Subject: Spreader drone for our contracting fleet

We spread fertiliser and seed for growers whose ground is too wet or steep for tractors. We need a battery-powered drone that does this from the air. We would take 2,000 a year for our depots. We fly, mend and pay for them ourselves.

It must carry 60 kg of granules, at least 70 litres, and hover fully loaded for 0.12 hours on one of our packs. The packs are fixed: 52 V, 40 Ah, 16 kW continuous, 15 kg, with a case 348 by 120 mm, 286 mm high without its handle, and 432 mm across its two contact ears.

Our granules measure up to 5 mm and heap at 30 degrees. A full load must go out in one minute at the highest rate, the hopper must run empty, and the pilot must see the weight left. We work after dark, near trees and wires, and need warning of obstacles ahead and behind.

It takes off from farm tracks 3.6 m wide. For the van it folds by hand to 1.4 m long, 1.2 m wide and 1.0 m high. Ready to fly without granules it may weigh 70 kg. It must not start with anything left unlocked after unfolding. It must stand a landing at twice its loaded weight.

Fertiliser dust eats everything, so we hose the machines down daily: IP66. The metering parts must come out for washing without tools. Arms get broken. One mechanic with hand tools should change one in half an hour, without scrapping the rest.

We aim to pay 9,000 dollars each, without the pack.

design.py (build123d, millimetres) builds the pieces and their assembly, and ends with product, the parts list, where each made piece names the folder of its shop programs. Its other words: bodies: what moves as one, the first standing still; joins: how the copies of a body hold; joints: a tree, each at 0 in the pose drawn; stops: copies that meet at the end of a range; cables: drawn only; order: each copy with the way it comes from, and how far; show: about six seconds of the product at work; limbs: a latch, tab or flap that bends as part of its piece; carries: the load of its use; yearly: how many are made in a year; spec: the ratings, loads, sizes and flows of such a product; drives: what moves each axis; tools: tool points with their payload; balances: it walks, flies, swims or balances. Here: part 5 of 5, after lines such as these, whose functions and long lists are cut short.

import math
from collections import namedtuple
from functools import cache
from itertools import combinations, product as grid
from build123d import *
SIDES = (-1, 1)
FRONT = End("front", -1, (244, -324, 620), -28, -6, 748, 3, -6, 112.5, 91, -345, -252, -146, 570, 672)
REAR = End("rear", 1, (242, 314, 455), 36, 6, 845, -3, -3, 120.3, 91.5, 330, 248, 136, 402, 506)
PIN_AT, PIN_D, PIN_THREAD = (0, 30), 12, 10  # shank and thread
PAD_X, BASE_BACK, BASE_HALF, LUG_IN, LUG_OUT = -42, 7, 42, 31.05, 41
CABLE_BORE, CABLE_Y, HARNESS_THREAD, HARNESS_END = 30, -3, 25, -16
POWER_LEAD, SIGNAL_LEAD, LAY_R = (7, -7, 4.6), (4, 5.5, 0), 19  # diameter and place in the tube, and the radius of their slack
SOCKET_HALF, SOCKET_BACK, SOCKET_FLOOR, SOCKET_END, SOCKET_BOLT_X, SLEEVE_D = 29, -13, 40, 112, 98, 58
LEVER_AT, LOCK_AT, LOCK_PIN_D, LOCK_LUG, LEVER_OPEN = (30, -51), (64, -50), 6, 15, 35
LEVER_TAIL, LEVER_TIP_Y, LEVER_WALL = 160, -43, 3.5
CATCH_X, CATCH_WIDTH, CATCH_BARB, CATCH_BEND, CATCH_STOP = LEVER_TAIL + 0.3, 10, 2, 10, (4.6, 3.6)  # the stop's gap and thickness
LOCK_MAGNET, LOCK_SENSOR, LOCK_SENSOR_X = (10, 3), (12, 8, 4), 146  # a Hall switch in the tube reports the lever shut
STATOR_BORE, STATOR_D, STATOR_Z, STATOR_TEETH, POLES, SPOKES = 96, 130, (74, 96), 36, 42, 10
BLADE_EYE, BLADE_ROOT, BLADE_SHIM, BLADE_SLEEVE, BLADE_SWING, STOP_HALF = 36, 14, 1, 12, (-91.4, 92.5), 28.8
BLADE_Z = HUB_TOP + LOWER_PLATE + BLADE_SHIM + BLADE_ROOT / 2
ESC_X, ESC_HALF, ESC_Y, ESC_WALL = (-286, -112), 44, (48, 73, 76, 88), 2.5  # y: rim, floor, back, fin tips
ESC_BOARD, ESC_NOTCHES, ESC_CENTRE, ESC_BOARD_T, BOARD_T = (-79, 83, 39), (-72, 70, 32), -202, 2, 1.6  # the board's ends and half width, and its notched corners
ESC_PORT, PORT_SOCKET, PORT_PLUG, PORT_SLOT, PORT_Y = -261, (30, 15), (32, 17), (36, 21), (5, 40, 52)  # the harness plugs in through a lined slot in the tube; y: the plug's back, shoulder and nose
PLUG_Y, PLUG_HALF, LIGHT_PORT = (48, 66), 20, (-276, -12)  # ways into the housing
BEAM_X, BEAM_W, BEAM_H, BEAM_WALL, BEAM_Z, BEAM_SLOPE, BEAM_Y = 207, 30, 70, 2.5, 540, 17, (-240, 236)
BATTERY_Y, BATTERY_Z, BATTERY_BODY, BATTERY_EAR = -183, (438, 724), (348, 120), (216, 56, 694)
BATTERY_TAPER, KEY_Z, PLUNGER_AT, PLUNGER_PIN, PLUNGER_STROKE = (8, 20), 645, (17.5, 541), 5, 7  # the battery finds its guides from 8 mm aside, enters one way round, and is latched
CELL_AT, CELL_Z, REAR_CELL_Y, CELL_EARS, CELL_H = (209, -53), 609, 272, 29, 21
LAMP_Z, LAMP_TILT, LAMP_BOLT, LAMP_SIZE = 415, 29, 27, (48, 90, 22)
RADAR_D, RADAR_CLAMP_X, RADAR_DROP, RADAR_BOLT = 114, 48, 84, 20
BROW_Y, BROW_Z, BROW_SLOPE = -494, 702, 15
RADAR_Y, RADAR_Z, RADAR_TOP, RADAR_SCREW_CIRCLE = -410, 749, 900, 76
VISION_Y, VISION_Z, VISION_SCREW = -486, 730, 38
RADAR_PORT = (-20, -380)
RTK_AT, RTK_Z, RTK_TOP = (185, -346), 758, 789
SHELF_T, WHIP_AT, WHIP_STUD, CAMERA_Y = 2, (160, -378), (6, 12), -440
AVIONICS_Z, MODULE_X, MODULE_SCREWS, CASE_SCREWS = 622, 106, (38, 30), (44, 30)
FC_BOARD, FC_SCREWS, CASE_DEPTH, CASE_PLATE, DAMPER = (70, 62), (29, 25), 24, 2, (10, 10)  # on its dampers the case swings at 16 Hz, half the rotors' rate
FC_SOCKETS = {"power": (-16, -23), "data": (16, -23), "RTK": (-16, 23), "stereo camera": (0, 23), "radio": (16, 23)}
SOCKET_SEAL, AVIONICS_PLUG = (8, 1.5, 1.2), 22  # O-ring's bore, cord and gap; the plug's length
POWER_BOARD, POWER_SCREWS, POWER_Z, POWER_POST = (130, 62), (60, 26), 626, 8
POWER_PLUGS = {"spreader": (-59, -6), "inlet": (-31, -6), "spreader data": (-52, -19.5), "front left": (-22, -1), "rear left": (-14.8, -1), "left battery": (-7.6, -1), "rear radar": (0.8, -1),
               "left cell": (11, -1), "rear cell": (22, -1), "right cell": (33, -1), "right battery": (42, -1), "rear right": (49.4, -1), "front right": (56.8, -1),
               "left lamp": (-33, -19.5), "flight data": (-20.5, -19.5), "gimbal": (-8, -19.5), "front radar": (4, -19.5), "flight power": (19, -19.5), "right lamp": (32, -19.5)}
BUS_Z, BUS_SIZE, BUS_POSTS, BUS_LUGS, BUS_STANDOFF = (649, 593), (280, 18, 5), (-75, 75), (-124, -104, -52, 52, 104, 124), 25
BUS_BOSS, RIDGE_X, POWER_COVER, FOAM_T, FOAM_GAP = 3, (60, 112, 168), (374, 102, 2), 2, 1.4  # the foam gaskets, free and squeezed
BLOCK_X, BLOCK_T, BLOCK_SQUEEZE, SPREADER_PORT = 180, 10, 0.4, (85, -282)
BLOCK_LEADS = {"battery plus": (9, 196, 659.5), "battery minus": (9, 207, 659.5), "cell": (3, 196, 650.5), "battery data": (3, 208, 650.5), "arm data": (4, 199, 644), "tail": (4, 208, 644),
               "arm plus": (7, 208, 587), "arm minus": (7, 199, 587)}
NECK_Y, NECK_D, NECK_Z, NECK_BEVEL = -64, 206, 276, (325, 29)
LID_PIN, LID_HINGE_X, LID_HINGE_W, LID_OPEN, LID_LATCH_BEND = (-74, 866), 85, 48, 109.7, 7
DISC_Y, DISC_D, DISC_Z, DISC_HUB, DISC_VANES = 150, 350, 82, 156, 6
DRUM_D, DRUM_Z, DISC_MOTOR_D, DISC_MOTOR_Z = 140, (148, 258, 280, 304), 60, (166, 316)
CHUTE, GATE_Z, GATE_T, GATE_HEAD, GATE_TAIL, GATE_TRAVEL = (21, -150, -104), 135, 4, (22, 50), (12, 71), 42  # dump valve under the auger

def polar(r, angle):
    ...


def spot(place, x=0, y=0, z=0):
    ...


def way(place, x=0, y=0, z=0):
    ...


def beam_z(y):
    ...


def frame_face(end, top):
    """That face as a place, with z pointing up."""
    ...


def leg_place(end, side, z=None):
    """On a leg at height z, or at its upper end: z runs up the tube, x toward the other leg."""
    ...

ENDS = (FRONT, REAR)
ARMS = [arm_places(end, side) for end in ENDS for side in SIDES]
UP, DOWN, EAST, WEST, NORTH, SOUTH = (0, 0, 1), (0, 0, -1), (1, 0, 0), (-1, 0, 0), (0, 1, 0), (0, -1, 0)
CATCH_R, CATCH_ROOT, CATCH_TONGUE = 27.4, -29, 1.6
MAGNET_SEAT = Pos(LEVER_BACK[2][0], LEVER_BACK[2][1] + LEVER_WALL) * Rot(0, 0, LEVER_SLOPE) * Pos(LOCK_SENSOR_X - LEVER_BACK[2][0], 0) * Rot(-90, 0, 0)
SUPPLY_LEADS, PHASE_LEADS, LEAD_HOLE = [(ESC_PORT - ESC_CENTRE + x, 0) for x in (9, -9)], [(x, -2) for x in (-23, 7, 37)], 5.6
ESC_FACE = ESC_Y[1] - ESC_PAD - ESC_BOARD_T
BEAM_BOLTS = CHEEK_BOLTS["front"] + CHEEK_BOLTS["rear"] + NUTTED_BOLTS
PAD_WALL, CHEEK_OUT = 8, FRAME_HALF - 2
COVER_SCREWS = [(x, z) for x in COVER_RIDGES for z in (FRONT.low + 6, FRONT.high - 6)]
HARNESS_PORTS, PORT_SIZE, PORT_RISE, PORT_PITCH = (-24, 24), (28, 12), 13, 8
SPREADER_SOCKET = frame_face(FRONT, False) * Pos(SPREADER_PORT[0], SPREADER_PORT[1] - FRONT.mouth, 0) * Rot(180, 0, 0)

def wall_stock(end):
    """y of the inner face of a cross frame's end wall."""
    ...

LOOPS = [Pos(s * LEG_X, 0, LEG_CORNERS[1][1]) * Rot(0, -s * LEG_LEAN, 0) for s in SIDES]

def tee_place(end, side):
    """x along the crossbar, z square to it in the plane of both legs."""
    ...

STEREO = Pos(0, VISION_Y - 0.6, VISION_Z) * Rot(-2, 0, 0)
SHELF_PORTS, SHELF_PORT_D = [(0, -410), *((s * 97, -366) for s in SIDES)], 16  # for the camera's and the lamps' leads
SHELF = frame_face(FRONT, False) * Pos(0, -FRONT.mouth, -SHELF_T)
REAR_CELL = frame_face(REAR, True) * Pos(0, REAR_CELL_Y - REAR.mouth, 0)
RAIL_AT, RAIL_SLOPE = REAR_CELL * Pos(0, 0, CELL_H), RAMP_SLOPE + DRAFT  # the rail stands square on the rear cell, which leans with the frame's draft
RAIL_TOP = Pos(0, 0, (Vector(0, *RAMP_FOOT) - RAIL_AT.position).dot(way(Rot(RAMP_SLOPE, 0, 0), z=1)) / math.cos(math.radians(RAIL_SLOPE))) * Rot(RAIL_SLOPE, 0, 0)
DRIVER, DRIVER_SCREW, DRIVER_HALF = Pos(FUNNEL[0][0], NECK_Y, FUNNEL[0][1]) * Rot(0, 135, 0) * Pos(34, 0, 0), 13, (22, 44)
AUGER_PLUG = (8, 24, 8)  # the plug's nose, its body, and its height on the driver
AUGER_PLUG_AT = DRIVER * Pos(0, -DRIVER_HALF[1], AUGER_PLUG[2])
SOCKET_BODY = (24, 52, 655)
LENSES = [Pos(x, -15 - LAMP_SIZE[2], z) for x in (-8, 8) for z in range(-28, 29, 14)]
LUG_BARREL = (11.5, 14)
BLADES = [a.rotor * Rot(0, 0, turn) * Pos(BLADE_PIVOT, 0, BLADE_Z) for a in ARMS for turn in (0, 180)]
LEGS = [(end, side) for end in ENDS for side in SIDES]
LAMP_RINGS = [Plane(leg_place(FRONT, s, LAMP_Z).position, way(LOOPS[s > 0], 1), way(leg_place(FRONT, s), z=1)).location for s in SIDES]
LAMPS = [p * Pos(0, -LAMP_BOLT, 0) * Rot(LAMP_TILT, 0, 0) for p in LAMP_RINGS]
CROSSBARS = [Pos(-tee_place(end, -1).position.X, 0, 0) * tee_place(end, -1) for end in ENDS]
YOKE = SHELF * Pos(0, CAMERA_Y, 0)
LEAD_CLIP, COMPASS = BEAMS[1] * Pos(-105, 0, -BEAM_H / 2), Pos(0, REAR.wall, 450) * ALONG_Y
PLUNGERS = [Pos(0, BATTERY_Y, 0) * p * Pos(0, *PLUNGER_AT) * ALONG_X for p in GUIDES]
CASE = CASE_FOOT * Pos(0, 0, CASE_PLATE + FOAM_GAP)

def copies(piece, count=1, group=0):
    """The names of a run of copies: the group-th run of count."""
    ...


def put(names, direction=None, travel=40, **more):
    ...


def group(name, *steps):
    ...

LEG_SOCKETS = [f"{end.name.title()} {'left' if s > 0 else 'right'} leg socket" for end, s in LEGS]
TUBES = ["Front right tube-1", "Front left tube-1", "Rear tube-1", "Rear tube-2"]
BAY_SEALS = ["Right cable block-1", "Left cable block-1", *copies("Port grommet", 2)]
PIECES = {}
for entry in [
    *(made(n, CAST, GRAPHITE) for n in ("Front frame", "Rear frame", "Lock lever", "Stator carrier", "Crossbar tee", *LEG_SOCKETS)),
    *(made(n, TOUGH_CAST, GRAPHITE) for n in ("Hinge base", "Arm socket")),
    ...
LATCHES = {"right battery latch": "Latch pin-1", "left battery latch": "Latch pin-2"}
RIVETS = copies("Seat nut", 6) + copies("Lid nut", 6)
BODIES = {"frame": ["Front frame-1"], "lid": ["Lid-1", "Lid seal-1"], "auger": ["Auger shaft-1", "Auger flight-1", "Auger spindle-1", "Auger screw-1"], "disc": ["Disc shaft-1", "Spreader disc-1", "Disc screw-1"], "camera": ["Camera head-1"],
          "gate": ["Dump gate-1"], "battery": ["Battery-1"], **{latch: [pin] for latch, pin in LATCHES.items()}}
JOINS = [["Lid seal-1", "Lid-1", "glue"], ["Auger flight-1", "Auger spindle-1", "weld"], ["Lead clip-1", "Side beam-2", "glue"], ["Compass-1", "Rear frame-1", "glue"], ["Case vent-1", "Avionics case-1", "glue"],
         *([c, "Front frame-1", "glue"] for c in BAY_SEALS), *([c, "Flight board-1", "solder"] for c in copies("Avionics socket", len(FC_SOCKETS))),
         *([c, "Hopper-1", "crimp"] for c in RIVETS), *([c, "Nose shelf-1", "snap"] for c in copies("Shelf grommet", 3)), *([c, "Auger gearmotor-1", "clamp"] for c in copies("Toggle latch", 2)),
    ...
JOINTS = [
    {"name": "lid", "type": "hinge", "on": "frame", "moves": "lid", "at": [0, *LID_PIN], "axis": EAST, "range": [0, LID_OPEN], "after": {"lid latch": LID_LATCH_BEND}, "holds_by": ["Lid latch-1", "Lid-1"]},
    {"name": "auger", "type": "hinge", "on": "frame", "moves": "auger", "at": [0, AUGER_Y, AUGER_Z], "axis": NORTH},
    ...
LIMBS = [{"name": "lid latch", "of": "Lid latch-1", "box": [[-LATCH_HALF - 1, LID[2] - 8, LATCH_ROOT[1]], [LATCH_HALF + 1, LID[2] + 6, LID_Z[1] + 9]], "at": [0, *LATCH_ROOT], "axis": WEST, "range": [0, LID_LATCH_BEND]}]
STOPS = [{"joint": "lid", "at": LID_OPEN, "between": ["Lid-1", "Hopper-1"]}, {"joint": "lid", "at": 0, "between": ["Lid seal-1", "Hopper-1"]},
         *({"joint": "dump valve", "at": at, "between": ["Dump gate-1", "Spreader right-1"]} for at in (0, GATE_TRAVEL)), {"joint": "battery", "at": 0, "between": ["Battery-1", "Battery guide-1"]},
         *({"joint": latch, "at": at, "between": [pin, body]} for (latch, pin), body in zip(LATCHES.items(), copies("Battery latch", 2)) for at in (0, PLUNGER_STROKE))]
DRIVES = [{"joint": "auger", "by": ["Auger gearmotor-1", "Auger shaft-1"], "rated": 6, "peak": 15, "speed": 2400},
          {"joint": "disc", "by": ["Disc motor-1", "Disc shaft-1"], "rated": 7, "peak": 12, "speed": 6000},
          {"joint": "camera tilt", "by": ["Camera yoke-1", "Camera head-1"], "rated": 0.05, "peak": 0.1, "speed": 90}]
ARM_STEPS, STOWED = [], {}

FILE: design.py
for i, a in enumerate(ARMS):
    def own(piece, count=1):
        return copies(piece, count, i)

    def one(piece):
        return own(piece)[0]

    blades = copies("Blade CCW" if a.spin > 0 else "Blade CW", 2, i // 2)
    clip = f"{'Upper' if a.end is FRONT else 'Lower'} arm clip-{i % 2 + 1}"
    arm, lever, rotor, fold, lock, catch = (f"{a.name} {w}" for w in ("arm", "lever", "rotor", "fold", "lock", "catch"))
    BODIES[arm] = [TUBES[i], *(one(p) for p in ("Arm socket", "Lock pin", "Stop screw", "Stop nut", "Controller gasket", "Lever catch", "Motor mount", "Pod left", "Pod right", "Stator carrier", "Stator", "Controller housing", "Thermal pad", "Controller board",
                                                "Phase plug", "Status light", "Controller cradle", "Controller strap", "Controller socket", "Controller plug", "Tube grommet", "Lock sensor", "Preload spring")),
                   *(c for p in ("Hinge bush", "Motor dowel", "Tube bolt", "Tube nut", "Bearing outer ring") for c in own(p, 2)),
                   *(c for p in ("Pod screw", "Pod bush", "Motor screw", "Controller board screw", "Housing screw", "Strap screw") for c in own(p, 4))]
    BODIES[lever] = own("Lock lever") + own("Lock magnet")
    BODIES[rotor] = [*(one(p) for p in ("Rotor bell", "Magnet ring", "Rotor shaft", "Bearing spacer", "Shaft retainer", "Retainer screw", "Fan cover", "Lower blade plate", "Blade stop", "Upper blade plate")),
                     *(c for p in ("Bearing inner ring", "Blade sleeve", "Blade spring", "Bolt washer", "Blade bolt") for c in own(p, 2)), *(c for p in ("Fan screw", "Hub screw", "Blade washer") for c in own(p, 4))]
    JOINS += [[TUBES[i], one("Arm socket"), "glue"], [TUBES[i], one("Motor mount"), "glue"], [TUBES[i], one("Lever catch"), "glue"], [TUBES[i], one("Controller strap"), "clamp"],
              [one("Lock magnet"), one("Lock lever"), "glue"], [one("Lock sensor"), TUBES[i], "glue"], [one("Tube grommet"), TUBES[i], "glue"],
              [one("Controller socket"), one("Controller board"), "solder"], [one("Controller plug"), one("Controller socket"), "press"],
              *([c, one("Hinge base"), "press"] for c in own("Hinge dowel", 2)), *([c, one("Stator carrier"), "press"] for c in own("Motor dowel", 2)),
              [one("Lever pin"), one("Hinge base"), "press"], [one("Lock pin"), one("Arm socket"), "press"], [one("Stator"), one("Stator carrier"), "press"], [one("Magnet ring"), one("Rotor bell"), "glue"],
              [one("Rotor shaft"), one("Rotor bell"), "press"],  # a transition fit that only centres: the retainer screw carries the thrust, the hub screws the torque
              *([one(p), one("Controller housing"), "glue"] for p in ("Status light", "Thermal pad", "Phase plug")),
              *([c, one("Arm socket"), "press"] for c in own("Hinge bush", 2)), [own("Bearing outer ring", 2)[0], one("Stator carrier"), "press"],
              *([c, one("Rotor shaft"), "press"] for c in own("Bearing inner ring", 2))]

    # To fold an arm, its blades are laid back along it, the catch is pushed aside and the lever is opened.
    STOWED[a.name] = {rotor: a.spin * (a.side * a.end.blade_angle + 90 + a.hand * 5), f"{a.name} blade 1": 88, f"{a.name} blade 2": -88, catch: CATCH_BEND, lock: LEVER_OPEN}
    if a.end is REAR:  # it swings in under the front arm, which is folded first
        ahead = ARMS[i - 2]
        STOWED[a.name] = {**STOWED[ahead.name], f"{ahead.name} fold": FRONT.fold, **STOWED[a.name]}
    JOINTS += [{"name": fold, "type": "hinge", "on": "frame", "moves": arm, "at": spot(a.folding, *PIN_AT), "axis": way(a.folding, z=1), "range": [0, a.end.fold], "after": STOWED[a.name],
                "holds_by": [one("Lock lever"), one("Lock pin")]},
               {"name": lock, "type": "hinge", "on": "frame", "moves": lever, "at": spot(a.folding, *LEVER_AT), "axis": way(a.folding, z=-1), "range": [0, LEVER_OPEN], "after": {catch: CATCH_BEND},
                "holds_by": [one("Lever catch"), one("Lock lever")]},
               {"name": rotor, "type": "hinge", "on": arm, "moves": rotor, "at": spot(a.motor, z=BLADE_Z), "axis": way(a.motor, z=a.spin)}]
    LIMBS += [{"name": catch, "of": one("Lever catch"), "box": [[CATCH_X - 4, LEVER_TIP_Y - 15, -8], [CATCH_X + 3, CATCH_ROOT, 8]], "at": spot(a.folding, CATCH_X + 1, CATCH_ROOT), "axis": way(a.folding, z=1), "range": [0, CATCH_BEND]}]
    STOPS += [{"joint": fold, "at": 0, "between": [one("Stop screw"), one("Hinge base")]}, {"joint": fold, "at": a.end.fold, "between": [TUBES[i], clip]},
              {"joint": lock, "at": 0, "between": [one("Lock lever"), one("Lock pin")]}, {"joint": lock, "at": LEVER_OPEN, "between": [one("Lock lever"), one("Hinge base")]}]
    DRIVES += [{"joint": rotor, "by": [one("Stator"), one("Magnet ring")], "rated": 22, "peak": 42, "speed": 15000}]
    swing = sorted(-a.spin * angle for angle in BLADE_SWING)
    for k, (copy, bush) in enumerate(zip(blades, own("Blade bush", 2))):
        name = f"{a.name} blade {k + 1}"
        BODIES[name] = [copy, bush]
        JOINS += [[copy, bush, "overmould"]]
        ARM_STEPS += [group(name, put(bush), put(copy, way(a.motor, z=1), 20))]
        JOINTS += [{"name": name, "type": "hinge", "on": rotor, "moves": name, "at": BLADES[2 * i + k].position, "axis": way(a.motor, z=1), "range": swing,
                    "holds_by": [own("Blade washer", 4)[2 * k + 1], copy]}]
        STOPS += [{"joint": name, "at": angle, "between": [copy, one("Blade stop")]} for angle in swing]

    out, back, up, down = way(a.hinge, 1), way(a.hinge, -1), way(a.motor, z=1), way(a.motor, z=-1)
    top, under, inner, outer = way(a.hinge, z=1), way(a.hinge, z=-1), way(a.sided, y=1), way(a.sided, y=-1)
    low_bearing, high_bearing = ([o, n] for o, n in zip(own("Bearing outer ring", 2), own("Bearing inner ring", 2)))
    ARM_STEPS += [
        group(f"{a.name} bell", put(own("Rotor bell")), put(own("Magnet ring"), down, 45), put(own("Rotor shaft"), up, 80), put(own("Fan cover"), up, 15), put(own("Fan screw", 4), up, 12),
              put(own("Lower blade plate"), up, 10), put(own("Hub screw", 4), up, 25)),
        group(f"{a.name} motor", put(own("Stator carrier")), put(own("Motor dowel", 2), down, 15), put(own("Stator"), up, 35), put(own("Preload spring"), up, 20), put(high_bearing, up, 20), put(own("Bearing spacer"), down, 50), put(low_bearing, down, 25),
              put(f"@{a.name} bell", up, 55), put(own("Shaft retainer"), down, 15), put(own("Retainer screw"), down, 25)),
        group(f"{a.name} board", put(own("Controller board")), put(own("Controller socket"), outer, 10)),
        group(f"{a.name} controller", put(own("Controller housing")), put(own("Thermal pad"), outer, 30), put(f"@{a.name} board", outer, 30), put(own("Controller board screw", 4), outer, 35),
              put(own("Status light"), inner, 15), put(own("Phase plug"), outer, 25), put(own("Controller gasket"), outer, 15), put(own("Controller cradle"), outer, 35), put(own("Housing screw", 4), outer, 60)),
        group(f"{a.name} tube", put(TUBES[i]), put(own("Lock sensor"), back, 120)),
        group(f"{a.name} base", put(own("Hinge base")), put(own("Hinge dowel", 2), back, 15)),
        group(lever, put(own("Lock lever")), put(own("Lock magnet"), way(a.folding * MAGNET_SEAT, z=1), 20)),
        group(arm, put(own("Arm socket")), put(own("Hinge bush", 2)[0], top, 20), put(own("Hinge bush", 2)[1], under, 20), put(own("Lock pin"), top, 55),
              put(own("Stop screw"), out, 45), put(own("Stop nut"), out, 15),
              put(f"@{a.name} tube", out, 80), put(own("Tube bolt", 2)[0], top, 70), put(own("Tube nut", 2)[0], under, 15),
              put(f"@{a.name} base", back, 40), put(own("Hinge pin"), top, 100), put(own("Hinge nut"), under, 20), put(f"@{lever}", way(a.folding, y=-1), 30, turn={"at": spot(a.folding, *LEVER_AT), "axis": way(a.folding, z=-1), "angle": 25}), put(own("Lever pin"), top, 65),
              put(own("Lever catch"), out, a.end.length - 80), put(own("Motor mount"), out, 95), put(own("Tube bolt", 2)[1], outer, 80), put(own("Tube nut", 2)[1], inner, 25),
              put(f"@{a.name} motor", up, 20), put(own("Motor screw", 4), down, 100),
              put(own("Tube grommet"), inner, 15), put(own("Controller plug"), inner, 30),  # the harness goes in through the slot, with its plug last
              put(f"@{a.name} controller", inner, 40), put(own("Controller strap"), outer, 35), put(own("Strap screw", 4), outer, 45),
              *(step for k, (half, s) in enumerate((("Pod right", -1), ("Pod left", 1))) for step in (put(own(half), way(a.motor, y=s), 100),
                                                                                                  *(put(own(p, 4)[2 * k:2 * k + 2], way(a.motor, y=s), 100) for p in ("Pod bush", "Pod screw")))),
              put(own("Blade stop"), up, 20), put(own("Blade sleeve", 2), up, 20), put(own("Blade washer", 4)[::2], up, 20), *(put(f"@{a.name} blade {k}", up, 35) for k in (1, 2)), put(own("Blade washer", 4)[1::2], up, 25),
              put(own("Blade spring", 2), up, 10), put(own("Upper blade plate"), up, 20), put(own("Bolt washer", 2), up, 15), put(own("Blade bolt", 2), up, 35)),
        put(own("Harness socket") + own("Harness plug"), out, 20),  # this plug is made up on the arm's harness, and is mated through the open hinge
        put(f"@{arm}", out, 60), put(own("Hinge bolt", 4), path=[back * 74, [0, -a.end.way * 50, 0]])]

FRAME_STEPS = [group(f"beam {k + 1}", put(copies("Side beam", 1, k)), put(copies("Crush sleeve", len(BEAM_BOLTS), k), (s, 0, 0), 35)) for k, s in enumerate(SIDES)]
FRAME_STEPS += [put("Front frame-1"), put(BAY_SEALS, NORTH, 120), put("@beam 1", NORTH, 120), put("@beam 2", NORTH, 120), put("Rear frame-1", NORTH, 120)]
for k, s in enumerate(SIDES):
    out, inward = (s, 0, 0), (-s, 0, 0)
    FRAME_STEPS += [put(copies("Battery guide", 1, k), inward, 30), put(copies("Frame bolt", 10, k), out, 50), put(copies("Beam washer", 14, k), inward, 15), put(copies("Frame nut", 8, k), inward, 15),
                    put(copies("Cheek bolt", 2, k), inward, 50), put(copies("Cheek nut", 2, k), out, 15), put(copies("Battery latch", 1, k) + copies("Latch pin", 1, k), out, 55),
                    put(copies("Battery socket", 1, k), UP, 50), put(copies("Socket screw", 2, k), out, 40), put(copies("Cell bracket", 1, k), out, 40),
                    put(copies("Upper arm clip", 1, k) + copies("Lower arm clip", 1, k), out, 30), put(copies("Clip bush", 2, k), out, 130), put(copies("Beam bolt", 4, k), inward, 50), put(copies("Clip washer", 4, k), out, 130),
                    put(copies("Upper clip bolt", 2, k), out, 135), put(copies("Beam nut", 4, k), out, 130), put(copies("Clip pad", 3, k), out, 30)]
FRAME_STEPS += [put("Key screw-1", EAST, 25), put("Lead clip-1", way(LEAD_CLIP, z=-1), 15), put(["Spreader socket-1", "Spreader plug-1"], way(SPREADER_SOCKET, z=1), 20)]
FRAME_STEPS += [put(copies("Load cell", 3), UP, 20), put(copies("Cell screw", 6)[:4], UP, 40), put(copies("Cell screw", 6)[4:], way(REAR_CELL, z=1), 40)]

GEAR_STEPS = []
for k, s in enumerate(SIDES):
    steps = [put(f"Leg loop-{k + 1}"), put(copies("Foot", 2, k), DOWN, 40)]
    for n, end in ((k, FRONT), (k + 2, REAR)):
        up = way(leg_place(end, s), z=1)
        steps += [put(f"Crossbar tee-{n + 1}", up, 260)] + [put(f"Lamp clamp-{k + 1}", up, 180)] * (end is FRONT)
        steps += [put(f"{LEG_SOCKETS[n]}-1", up, 50), put(f"Leg bolt-{n + 1}", way(LOOPS[k], s), 50), put(f"Leg nut-{n + 1}", way(LOOPS[k], -s), 15)]
    steps += [put([f"Lamp-{k + 1}", *copies("Lamp lens", len(LENSES), k)], way(LAMP_RINGS[k], y=-1), 40), put(f"Clamp bolt-{k + 1}", way(LOOPS[k], 1), 45), put(f"Clamp nut-{k + 1}", way(LOOPS[k], -1), 30)]
    GEAR_STEPS += [group(f"leg {k + 1}", *steps)]
GEAR_STEPS += [group("landing gear", put("@leg 1"), put(["Front crossbar-1", "Rear crossbar-1"], EAST, 60), put(copies("Radar clamp", 2), EAST, 300), put("@leg 2", EAST, 80),
                     *(step for n, (end, s) in enumerate(LEGS) for step in (put(f"Tee bolt-{n + 1}", way(tee_place(end, s), y=-s * end.way), 40), put(f"Tee nut-{n + 1}", way(tee_place(end, s), y=s * end.way), 15))),
                     put("Rear radar-1", DOWN, 30), put(copies("Clamp bolt", 2, 1), NORTH, 40), put(copies("Clamp nut", 2, 1), SOUTH, 25)),
               put("@landing gear", DOWN, 60), *(put(copies("Leg socket bolt", 6, k), way(frame_face(end, False), z=-1), 20) for k, end in enumerate(ENDS))]

SHELF_UP, SHELF_DOWN = way(SHELF, z=1), way(SHELF, z=-1)
NOSE_STEPS = [put("Power board-1", NORTH, 100), put(copies("Power board screw", 4), NORTH, 100), put(copies("Insulator", 4), NORTH, 100), put(copies("Busbar", 2), NORTH, 80),
              put(copies("Busbar screw", 4), NORTH, 80), put(copies("Cable lug", 12), NORTH, 80), put(copies("Lug screw", 12), NORTH, 80),
              put("Power gasket-1", NORTH, 20), put("Power cover-1", NORTH, 20), put(copies("Cover screw", len(COVER_SCREWS)), NORTH, 20),
              group("flight board", put("Flight board-1"), put(copies("Avionics socket", len(FC_SOCKETS)), SOUTH, 10), put(copies("Socket seal", len(FC_SOCKETS)), SOUTH, 15)),
              group("flight controller", put("Avionics case-1"), put("Case vent-1", SOUTH, 10), put("@flight board", NORTH, 35), put(copies("Flight board screw", 4), NORTH, 20), put("Case gasket-1", NORTH, 10), put("Case plate-1", NORTH, 10)),
              put(copies("Case damper", 4), SOUTH, 15), put("@flight controller", SOUTH, 30), put(copies("Case screw", 4), SOUTH, 40), put(copies("Avionics plug", len(FC_SOCKETS)), SOUTH, 15),
              put(["RTK receiver-1", "Radio module-1"], SOUTH, 30), put(copies("Avionics screw", 4), SOUTH, 40), put(copies("Cap post", 2), SOUTH, 20),
              group("shelf", put("Nose shelf-1"), put(copies("Shelf grommet", 3), SHELF_UP, 10), put(copies("Radio whip", 2), SHELF_DOWN, 20), put(copies("Whip nut", 2), SHELF_UP, 15), put(["Camera yoke-1", "Camera head-1"], SHELF_DOWN, 20), put(copies("Camera screw", 2), SHELF_UP, 15)),
              put("@shelf", SHELF_DOWN, 30), put(copies("Shelf screw", 2), SHELF_DOWN, 15),
              group("hood", put("Nose hood-1"), put(["Radar base-1", "Radome-1"], UP, 20), put(copies("RTK antenna", 2), UP, 20), put(copies("Sensor screw", 5), DOWN, 100),
                    put("Stereo camera-1", SOUTH, 20), put(copies("Stereo screw", 2), way(STEREO, y=-1), 30), put(copies("Stereo nut", 2), path=[way(STEREO, y=12), [0, 0, -90]])),
              put("@hood", UP, 60), put(copies("Hood screw", 2), UP, 100), put(copies("Tie screw", 2), SOUTH, 160), put("Nose cap-1", (0, *polar(-1, BROW_SLOPE)), 160), put(copies("Cap screw", 2), SOUTH, 60),
              put("Compass-1", NORTH, 15), put("Tail cover-1", NORTH, 30), put(copies("Tail screw", 2), NORTH, 70)]

PAYLOAD_STEPS = [group("hopper", put("Hopper-1"), put(RIVETS[:4], DOWN, 25), put(RIVETS[4:6], way(RAIL_AT * RAIL_TOP, z=-1), 25), put(RIVETS[6:10], SOUTH, 25), put(RIVETS[10:], UP, 25),
                       put(copies("Hopper seat", 2) + ["Hopper rail-1"], DOWN, 30), put(copies("Seat bolt", 4), DOWN, 40), put(copies("Rail bolt", 2), way(RAIL_AT * RAIL_TOP, z=-1), 25),
                       put(copies("Lid hinge", 2), SOUTH, 30), put(copies("Lid hinge screw", 4), SOUTH, 30),
                       group("lid", put("Lid-1"), put("Lid seal-1", DOWN, 35)), put("@lid", UP, 40), put("Lid pin-1", WEST, 60), put("Lid pin-2", EAST, 60), put("Lid latch-1", NORTH, 30), put(copies("Latch screw", 2), UP, 20)),
                 put("@hopper", UP, 420), put("Seat pin-1", WEST, 40), put("Seat pin-2", EAST, 40), put("Rail pin-1", way(RAIL_AT, y=1), 50),
                 group("auger", put("Auger spindle-1"), put("Auger flight-1", NORTH, 250)),
                 group("feeder", put(["Auger gearmotor-1", "Auger shaft-1"]), put("@auger", NORTH, 40), put("Auger screw-1", UP, 70)),
                 group("left half", put("Spreader left-1"), put("Spreader driver-1", way(DRIVER, z=1), 20), put(copies("Driver screw", 2), way(DRIVER, z=1), 45),
                       put(copies("Driver nut", 2), path=[way(DRIVER, z=-12), [-110, 0, 0]])),
                 group("spreader", put("Spreader right-1"), put(["Disc motor-1", "Disc shaft-1"], EAST, 50), put("Dump gate-1", EAST, 40), put("Auger bearing-1", EAST, 60), put("@left half", EAST, 80),
                       put(copies("Spreader screw", 8), EAST, 120), put("Collar screw-1", WEST, 20), put("Collar screw-2", EAST, 20), put("Spreader knob-2", EAST, 25), put("Spreader disc-1", DOWN, 30), put("Disc screw-1", DOWN, 70),
                       put("@feeder", SOUTH, 310), put("Auger plug-1", SOUTH, 30), put("Toggle latch-1", WEST, 30), put("Toggle latch-2", EAST, 30), put(copies("Toggle bolt", 4), SOUTH, 60),
                       *(put(copies("Toggle nut", 2, k), path=[[0, 9, 0], [s * 90, 0, 0]]) for k, s in enumerate(SIDES))),
                 put("@spreader", DOWN, 50), put("Spreader knob-1", EAST, 25), put("Spreader knob-3", WEST, 25),
                 put("Battery-1", UP, 300, aside={pin: way(p, z=PLUNGER_STROKE) for pin, p in zip(LATCHES.values(), PLUNGERS)})]


def cable(d, *corners, finish="black rubber"):
    """Runs from corner to corner and takes each in an arc. A corner is a point of the frame, or (body, point)."""
    bodies, points = zip(*(c if isinstance(c, tuple) and isinstance(c[0], str) else ("frame", c) for c in corners))
    points = [Vector(p) for p in points]
    runs = [b - a for a, b in zip(points, points[1:])]
    tangents = [0, *(math.tan(math.radians(a.get_angle(b) / 2)) for a, b in zip(runs, runs[1:])), 0]
    through = [[bodies[0], points[0], runs[0].normalized()]]
    for k in range(1, len(runs)):
        setback = tangents[k] * min(5 * d, *(0.98 * runs[n].length / (tangents[n] + tangents[n + 1] + 1e-9) for n in (k - 1, k)))
        ways = [runs[k - 1].normalized(), runs[k].normalized()]
        through += [[bodies[k], points[k] + w * (s * setback), w] for s, w in zip(SIDES, ways)] if setback > 1 else [[bodies[k], points[k], ways[runs[k].length > runs[k - 1].length]]]
    return {"d": d, "finish": finish, "through": through + [[bodies[-1], points[-1], runs[-1].normalized()]]}


def sided(side, *points):
    return [(side * x, y, z) for x, y, z in points]


def lane(x, y, height):
    """A point inside a side beam, above or below the bolts that cross it."""
    return (BEAM_X + x, y, beam_z(y) + height / math.cos(math.radians(BEAM_SLOPE)))


def to_arm(a, reach, lead, pole):
    """Into the back of an arm's socket."""
    return [spot(a.folding, x, lead[1], lead[2] * pole * a.hand) for x in (PAD_X - reach, PAD_X - PAD_WALL)]


def along_arm(a, lead, pole):
    """From plug to plug, in a braided sleeve, and wide of the cross bolt. Three open turns in the tube hold the 70 mm that the fold draws out."""
    x, y, z, wide = ESC_PORT - PORT_PLUG[0] / 2, lead[1], lead[2] * pole * a.hand, math.copysign(11, lead[1])
    first, last, start = SOCKET_END + 62, a.end.length + x - 75, math.degrees(math.atan2(z, y))
    turns = [spot(a.folding, first + (last - first) * k / 18, *polar(LAY_R, start + 60 * k)) for k in range(19)]
    inlet = [spot(a.sided, x - u, PORT_Y[0] + (5 if pole else 11.5), 0.85 * z) for u in (30, 0)]
    loose = [spot(a.folding, 20, y, z), spot(a.folding, SOCKET_FLOOR + 15, wide, z), spot(a.folding, SOCKET_END + 25, wide, z), *turns, *inlet]
    return [spot(a.folding, HARNESS_END, y, z), *((f"{a.name} arm", p) for p in loose)]


def through_block(side, lead):
    """Into the power bay."""
    d, x, z = BLOCK_LEADS[lead]
    return sided(side, *((x, FRONT.mouth - y, z) for y in (-9, 2, BLOCK_T - 3, BLOCK_T - 3 + 3 * d)))


def to_power_board(name, y=-280):
    x, z = POWER_PLUGS[name]
    return [(-x, y, POWER_Z + z), (-x, POWER_FACE, POWER_Z + z)]


def through_port(side, k, name):
    """From the power board, between the busbars and under the lower one, to the nose."""
    u, z = side * (HARNESS_PORTS[1] + k * PORT_PITCH), FRONT.low + PORT_RISE
    return [*to_power_board(name, -300)[::-1], (u, -300, 579.5), (u, -318, 579.5), (u, -332, z), (u, FRONT.wall, z), (u, FRONT.wall - 12, z)]


def to_flight_plug(name):
    return [spot(CASE, *FC_SOCKETS[name], CASE_DEPTH + 1 + AVIONICS_PLUG + reach) for reach in (16, 0)]


def upper_lane(side, lead):
    """From the rear frame through a beam to the front one."""
    x = BLOCK_LEADS[lead][1] - BEAM_X
    return sided(side, lane(x, 250, 29), lane(x, -232, 29)) + through_block(side, lead)


RED, BLACK_LEAD = "#b3261e rubber", "black rubber"
LUG_Y, POWER_FACE = wall_stock(FRONT) + BUS_BOSS + BUS_STANDOFF + BUS_SIZE[2] + LUG_BARREL[1], wall_stock(FRONT) + POWER_POST + BOARD_T
POLES_AT = [(BUS_Z[0] - LUG_BARREL[0], 1, "plus", RED), (BUS_Z[1] + LUG_BARREL[0], -1, "minus", BLACK_LEAD)]
MODULE_FACE, MODULE_TOP, MODULE_FOOT = FRONT.wall - 14, AVIONICS_Z + MODULE_SCREWS[1] + 12, AVIONICS_Z - MODULE_SCREWS[1] - 4
SOCKET_FRONT = BATTERY_Y - SOCKET_BODY[1] / 2
CABLES = []
for s, hand, front, rear in zip(SIDES, ("right", "left"), ARMS[:2], ARMS[2:]):
    for z, pole, sign, colour in POLES_AT:
        d, x, high = BLOCK_LEADS[f"battery {sign}"]
        across = BLOCK_LEADS[f"arm {sign}"][1] - BEAM_X
        CABLES += [cable(d, (s * x, SOCKET_FRONT, high), *through_block(s, f"battery {sign}"), *sided(s, (150, -286 + 5 * (pole - 1), 652), (BUS_LUGS[3], -266, z), (BUS_LUGS[3], LUG_Y, z)), finish=colour),
                   cable(POWER_LEAD[0], (s * BUS_LUGS[5], LUG_Y, z), *to_arm(front, 75, POWER_LEAD, pole), finish=colour),
                   cable(POWER_LEAD[0], *sided(s, (BUS_LUGS[4], LUG_Y, z), (BUS_LUGS[4], -272, z), (160, -280, 592 + 4 * pole)), *through_block(s, f"arm {sign}")[::-1], *sided(s, lane(across, -236, -28.7), lane(across, 240, -28.7)),
                         *to_arm(rear, 36, POWER_LEAD, pole), finish=colour),
                   *(cable(POWER_LEAD[0], *along_arm(a, POWER_LEAD, pole), finish=colour) for a in (front, rear))]
    CABLES += [cable(SIGNAL_LEAD[0], *to_power_board(front.name, -290)[::-1], *to_arm(front, 70, SIGNAL_LEAD, 0)),
               cable(SIGNAL_LEAD[0], *to_power_board(rear.name, -274)[::-1], *upper_lane(s, "arm data")[::-1], *to_arm(rear, 40, SIGNAL_LEAD, 0)),
               *(cable(SIGNAL_LEAD[0], *along_arm(a, SIGNAL_LEAD, 0)) for a in (front, rear))]
    for a in (front, rear):
        (u, v), arm = LIGHT_PORT, f"{a.name} arm"
        CABLES += [cable(1.5, *((arm, spot(a.sided, x, y, v)) for x, y in ((u, ESC_Y[2]), (u, 58), (u + 9.5, 58), (u + 9.5, ESC_FACE)))),
                   cable(1.5, *((arm, spot(a.folding, x, y)) for x, y in ((LOCK_SENSOR_X + LOCK_SENSOR[0] / 2, -20), (LOCK_SENSOR_X + 18, -18), (SOCKET_END + 62, LAY_R))))]  # it joins the signal lead
        CABLES += [cable(7, *((arm, spot(a.sided, *p)) for p in ((ESC_CENTRE + x, ESC_FACE, z), (ESC_CENTRE + x, 52, z), (ESC_CENTRE + x + 22, 52, 9 * k), (ESC_X[1] - ESC_WALL, 52, 9 * k)))) for (x, z), k in zip(PHASE_LEADS, (1, -1, 0))]
        CABLES += [cable(7, *((arm, spot(a.motor, x, a.hand * y, z)) for x, y, z in ((ESC_X[1] + 36, 56, 7.2 * k), (-7.2 * k, 53.5, 7.2 * k), (-7.2 * k, 53.5, STATOR_Z[0] - 4.5)))) for k in (-1, 0, 1)]
    CABLES += [cable(3, *sided(s, (216, CELL_AT[1] - 23, CELL_Z + 12), (198, -130, 621), (197, -228, 649)), *through_block(s, "cell"), *to_power_board(f"{hand} cell", -266)),
               cable(3, *sided(s, (213, SOCKET_FRONT, 674), (217, -226, 668), (214, -238, 651)), *through_block(s, "battery data"), *to_power_board(f"{hand} battery", -270)),
               cable(4, *through_port(s, 1, f"{hand} lamp"), *sided(s, (*SHELF_PORTS[2], 584), (*SHELF_PORTS[2], 545), (186, -352, 510)), spot(LAMPS[s > 0], -s * 10, -24, 70), spot(LAMPS[s > 0], -s * 10, -24, LAMP_SIZE[1] / 2)),
               cable(3, *sided(s, (RTK_AT[0], RTK_AT[1] + 11, RTK_Z), (RTK_AT[0], RTK_AT[1] + 11, 700), (150, MODULE_FACE, 696)), (12 * s - MODULE_X, MODULE_FACE, 694), (12 * s - MODULE_X, MODULE_FACE, MODULE_TOP)),
               cable(3, spot(SHELF, s * WHIP_AT[0], WHIP_AT[1], WHIP_STUD[1]), (s * WHIP_AT[0], WHIP_AT[1], 615), (s * 140, -382, 684), (12 * s + MODULE_X, MODULE_FACE, 690), (12 * s + MODULE_X, MODULE_FACE, MODULE_TOP)),
               cable(3, (s * 76, MODULE_FACE - 3, MODULE_FOOT), (s * 76, MODULE_FACE - 3, 576), (s * 66, -400, 580), (s * 44, -422, 640), *to_flight_plug("radio" if s > 0 else "RTK")),
               cable(4, *through_port(s, 0, "flight data" if s > 0 else "flight power"), (s * 22, -420, 582), *to_flight_plug("data" if s > 0 else "power"))]
CABLES += [cable(4, (x, LUG_Y, z), (x, -282, z), *(Vector(p) - (0, 0, 3.6 * pole) for p in to_power_board("inlet", -282)), finish=colour) for (z, pole, _, colour), x in zip(POLES_AT, BUS_LUGS[2:4])]
CABLES += [
    cable(4, *through_port(-1, -1, "front radar"), (-16, -372, 582), (-8, -394, 582), (-8, -394, 690), (*RADAR_PORT, 715), (*RADAR_PORT, RADAR_Z)),
    cable(3, (0, VISION_Y - 0.6, VISION_Z), (0, -456, VISION_Z), (0, -374, 741), (0, -374, 700), (0, -421, 680), *to_flight_plug("stereo camera")),
    cable(4, *through_port(1, -1, "gimbal"), (12, -388, 583), (2, -410, 584), spot(YOKE, 2, 30, -14), spot(YOKE, 2, 16, -14)),
    cable(3, spot(YOKE, -2.5, 16, -20), spot(YOKE, -2.5, 30, -20), (-2.5, -410, 590), (60, -394, 582), (88, -378, 577), (88, MODULE_FACE, 577), (88, MODULE_FACE, MODULE_FOOT)),  # video
    cable(4, spot(REAR_CELL, 0, -18, 10), (0, 236, 514), (-60, 234, 480), (-170, 268, 486), (-208, 270, 488), *upper_lane(-1, "tail"), *to_power_board("rear cell", -262)),
    cable(4, CROSSBARS[1].position + Vector(140, 0, 24 - RADAR_DROP), (176, 412, 148), (206, 428, 206), (214, 384, 262), (190, 330, 340), (172, 232, 380), (172, 232, 440), (176, 268, 486), (208, 270, 488),
          *upper_lane(1, "tail"), *to_power_board("rear radar", -262)),
    cable(3, spot(COMPASS, 0, 15, 5), (10, REAR.wall + 8, REAR.low + PORT_RISE), (HARNESS_PORTS[1], REAR.wall + 8, REAR.low + PORT_RISE), (HARNESS_PORTS[1], 300, REAR.low + PORT_RISE), (176, 268, 480)),  # to a sealed tee
    cable(8, spot(DRIVER, -DRIVER_HALF[0], -24, 12), (136, NECK_Y - 24, 290), (BEAM_X, -76, 480), spot(LEAD_CLIP, 30, 0, -7), spot(LEAD_CLIP, -25, 0, -7), (BEAM_X, -200, 505), (BEAM_X - 6, -282, 500),
          spot(SPREADER_SOCKET, z=70), spot(SPREADER_SOCKET, z=HARNESS_END - PAD_X)),
    cable(6, spot(SPREADER_SOCKET, z=-PAD_WALL), spot(SPREADER_SOCKET, z=-48), *to_power_board("spreader", -284)),
    cable(4, spot(AUGER_PLUG_AT, 0, -AUGER_PLUG[1]), spot(AUGER_PLUG_AT, 0, -AUGER_PLUG[1] - 14), (108, -166, 224), (106, -200, 190), (60, -226, 186), (41, -226, 196)),
    cable(6, spot(DRIVER, 0, DRIVER_HALF[1], 10), (104, 60, 246), (70, 130, 310), (DISC_MOTOR_D / 2 + 4, DISC_Y - 4, 310)),
]

product = {
    "name": "Agricultural spreader quadcopter",
    "yearly": 2000,
    "pieces": PIECES,
    "bodies": BODIES,
    "joins": JOINS,
    "joints": JOINTS,
    "limbs": LIMBS,
    "stops": STOPS,
    "drives": DRIVES,
    # Rails
    #   52 V, 310 A in loaded hover and 690 A at peak: the battery (its switch, fuse and pre-charge cut everything) feeds both sockets, and four 25 mm2 leads the busbars.
    #   52 V, 78 A each in loaded hover and 173 A at peak: a 10 mm2 pair runs from the busbars through the arm's harness plug to each controller's socket.
    #     Three 16 mm2 phase leads join the controller to its stator: 110 A in loaded hover, 127 A at rated torque, 242 A at peak.
    #     The controller finds the rotor's place from the signed phase currents and the back-EMF, and reads the arm's lock sensor; the flight computer arms only with all four locks shut.
    #   52 V, 19 A and 36 A at peak, fused at 30 A: power board, spreader plug, spreader driver, which runs the auger and disc motors and reads their Hall sensors.
    #   12 V A, 2.4 of 3.3 A: the power board's first converter feeds the flight board, the front radar and the gimbal, each through its own fuse.
    #   12 V B, 2.2 of 3.3 A: its second converter feeds the two lamps and the rear radar with the compass, each through its own fuse, and backs the flight board up through a diode.
    #   The flight board passes 12 V on to the RTK receiver and the radio, and 5 V to the stereo camera, each through a resettable fuse. The power board feeds the three load cells 5 V and reads them.
    # One CAN bus runs from the flight board through the power board to the controllers, radars, gimbal, compass, battery and spreader; the camera's video has its own Ethernet lead to the radio.
    # The rotors have no brake or encoder, and the stop is a command by radio. All three boards are varnished, and sit in gasketed housings.
    "cables": CABLES,
    "balances": True,
    "tools": [{"on": "Hopper-1", "at": [0, 60, 640], "payload_kg": 60}],
    "carries": [{"on": ["Hopper-1"], "newtons": 590}],
    "order": FRAME_STEPS + GEAR_STEPS + ARM_STEPS + NOSE_STEPS + PAYLOAD_STEPS,
    "show": [{"move": {"lid latch": LID_LATCH_BEND}, "seconds": 0.2}, {"move": {"lid": LID_OPEN, "dump valve": GATE_TRAVEL}, "seconds": 0.5}, {"move": {"lid": 0, "dump valve": 0}, "seconds": 0.5}, {"move": {"lid latch": 0}, "seconds": 0.2},
             {"move": {**{f"{a.name} rotor": 1080 for a in ARMS}, "auger": 360, "disc": 1080, "camera tilt": 60}, "seconds": 2, "steady": True},
             {"move": {**{name: angle + 1440 * name.endswith("rotor") for a in ARMS for name, angle in STOWED[a.name].items() if name.startswith(a.name) and "lock" not in name}, "camera tilt": 0}, "seconds": 1.2},
             {"move": {f"{a.name} lock": LEVER_OPEN for a in ARMS}, "seconds": 0.3},
             {"move": {f"{a.name} fold": FRONT.fold for a in ARMS[:2]}, "seconds": 0.9}, {"move": {f"{a.name} fold": REAR.fold for a in ARMS[2:]}, "seconds": 0.9}],
    "spec": {"grams": 62000, "volts": 52, "watts": 16000, "ip": 66, "run_hours": 0.12},
}
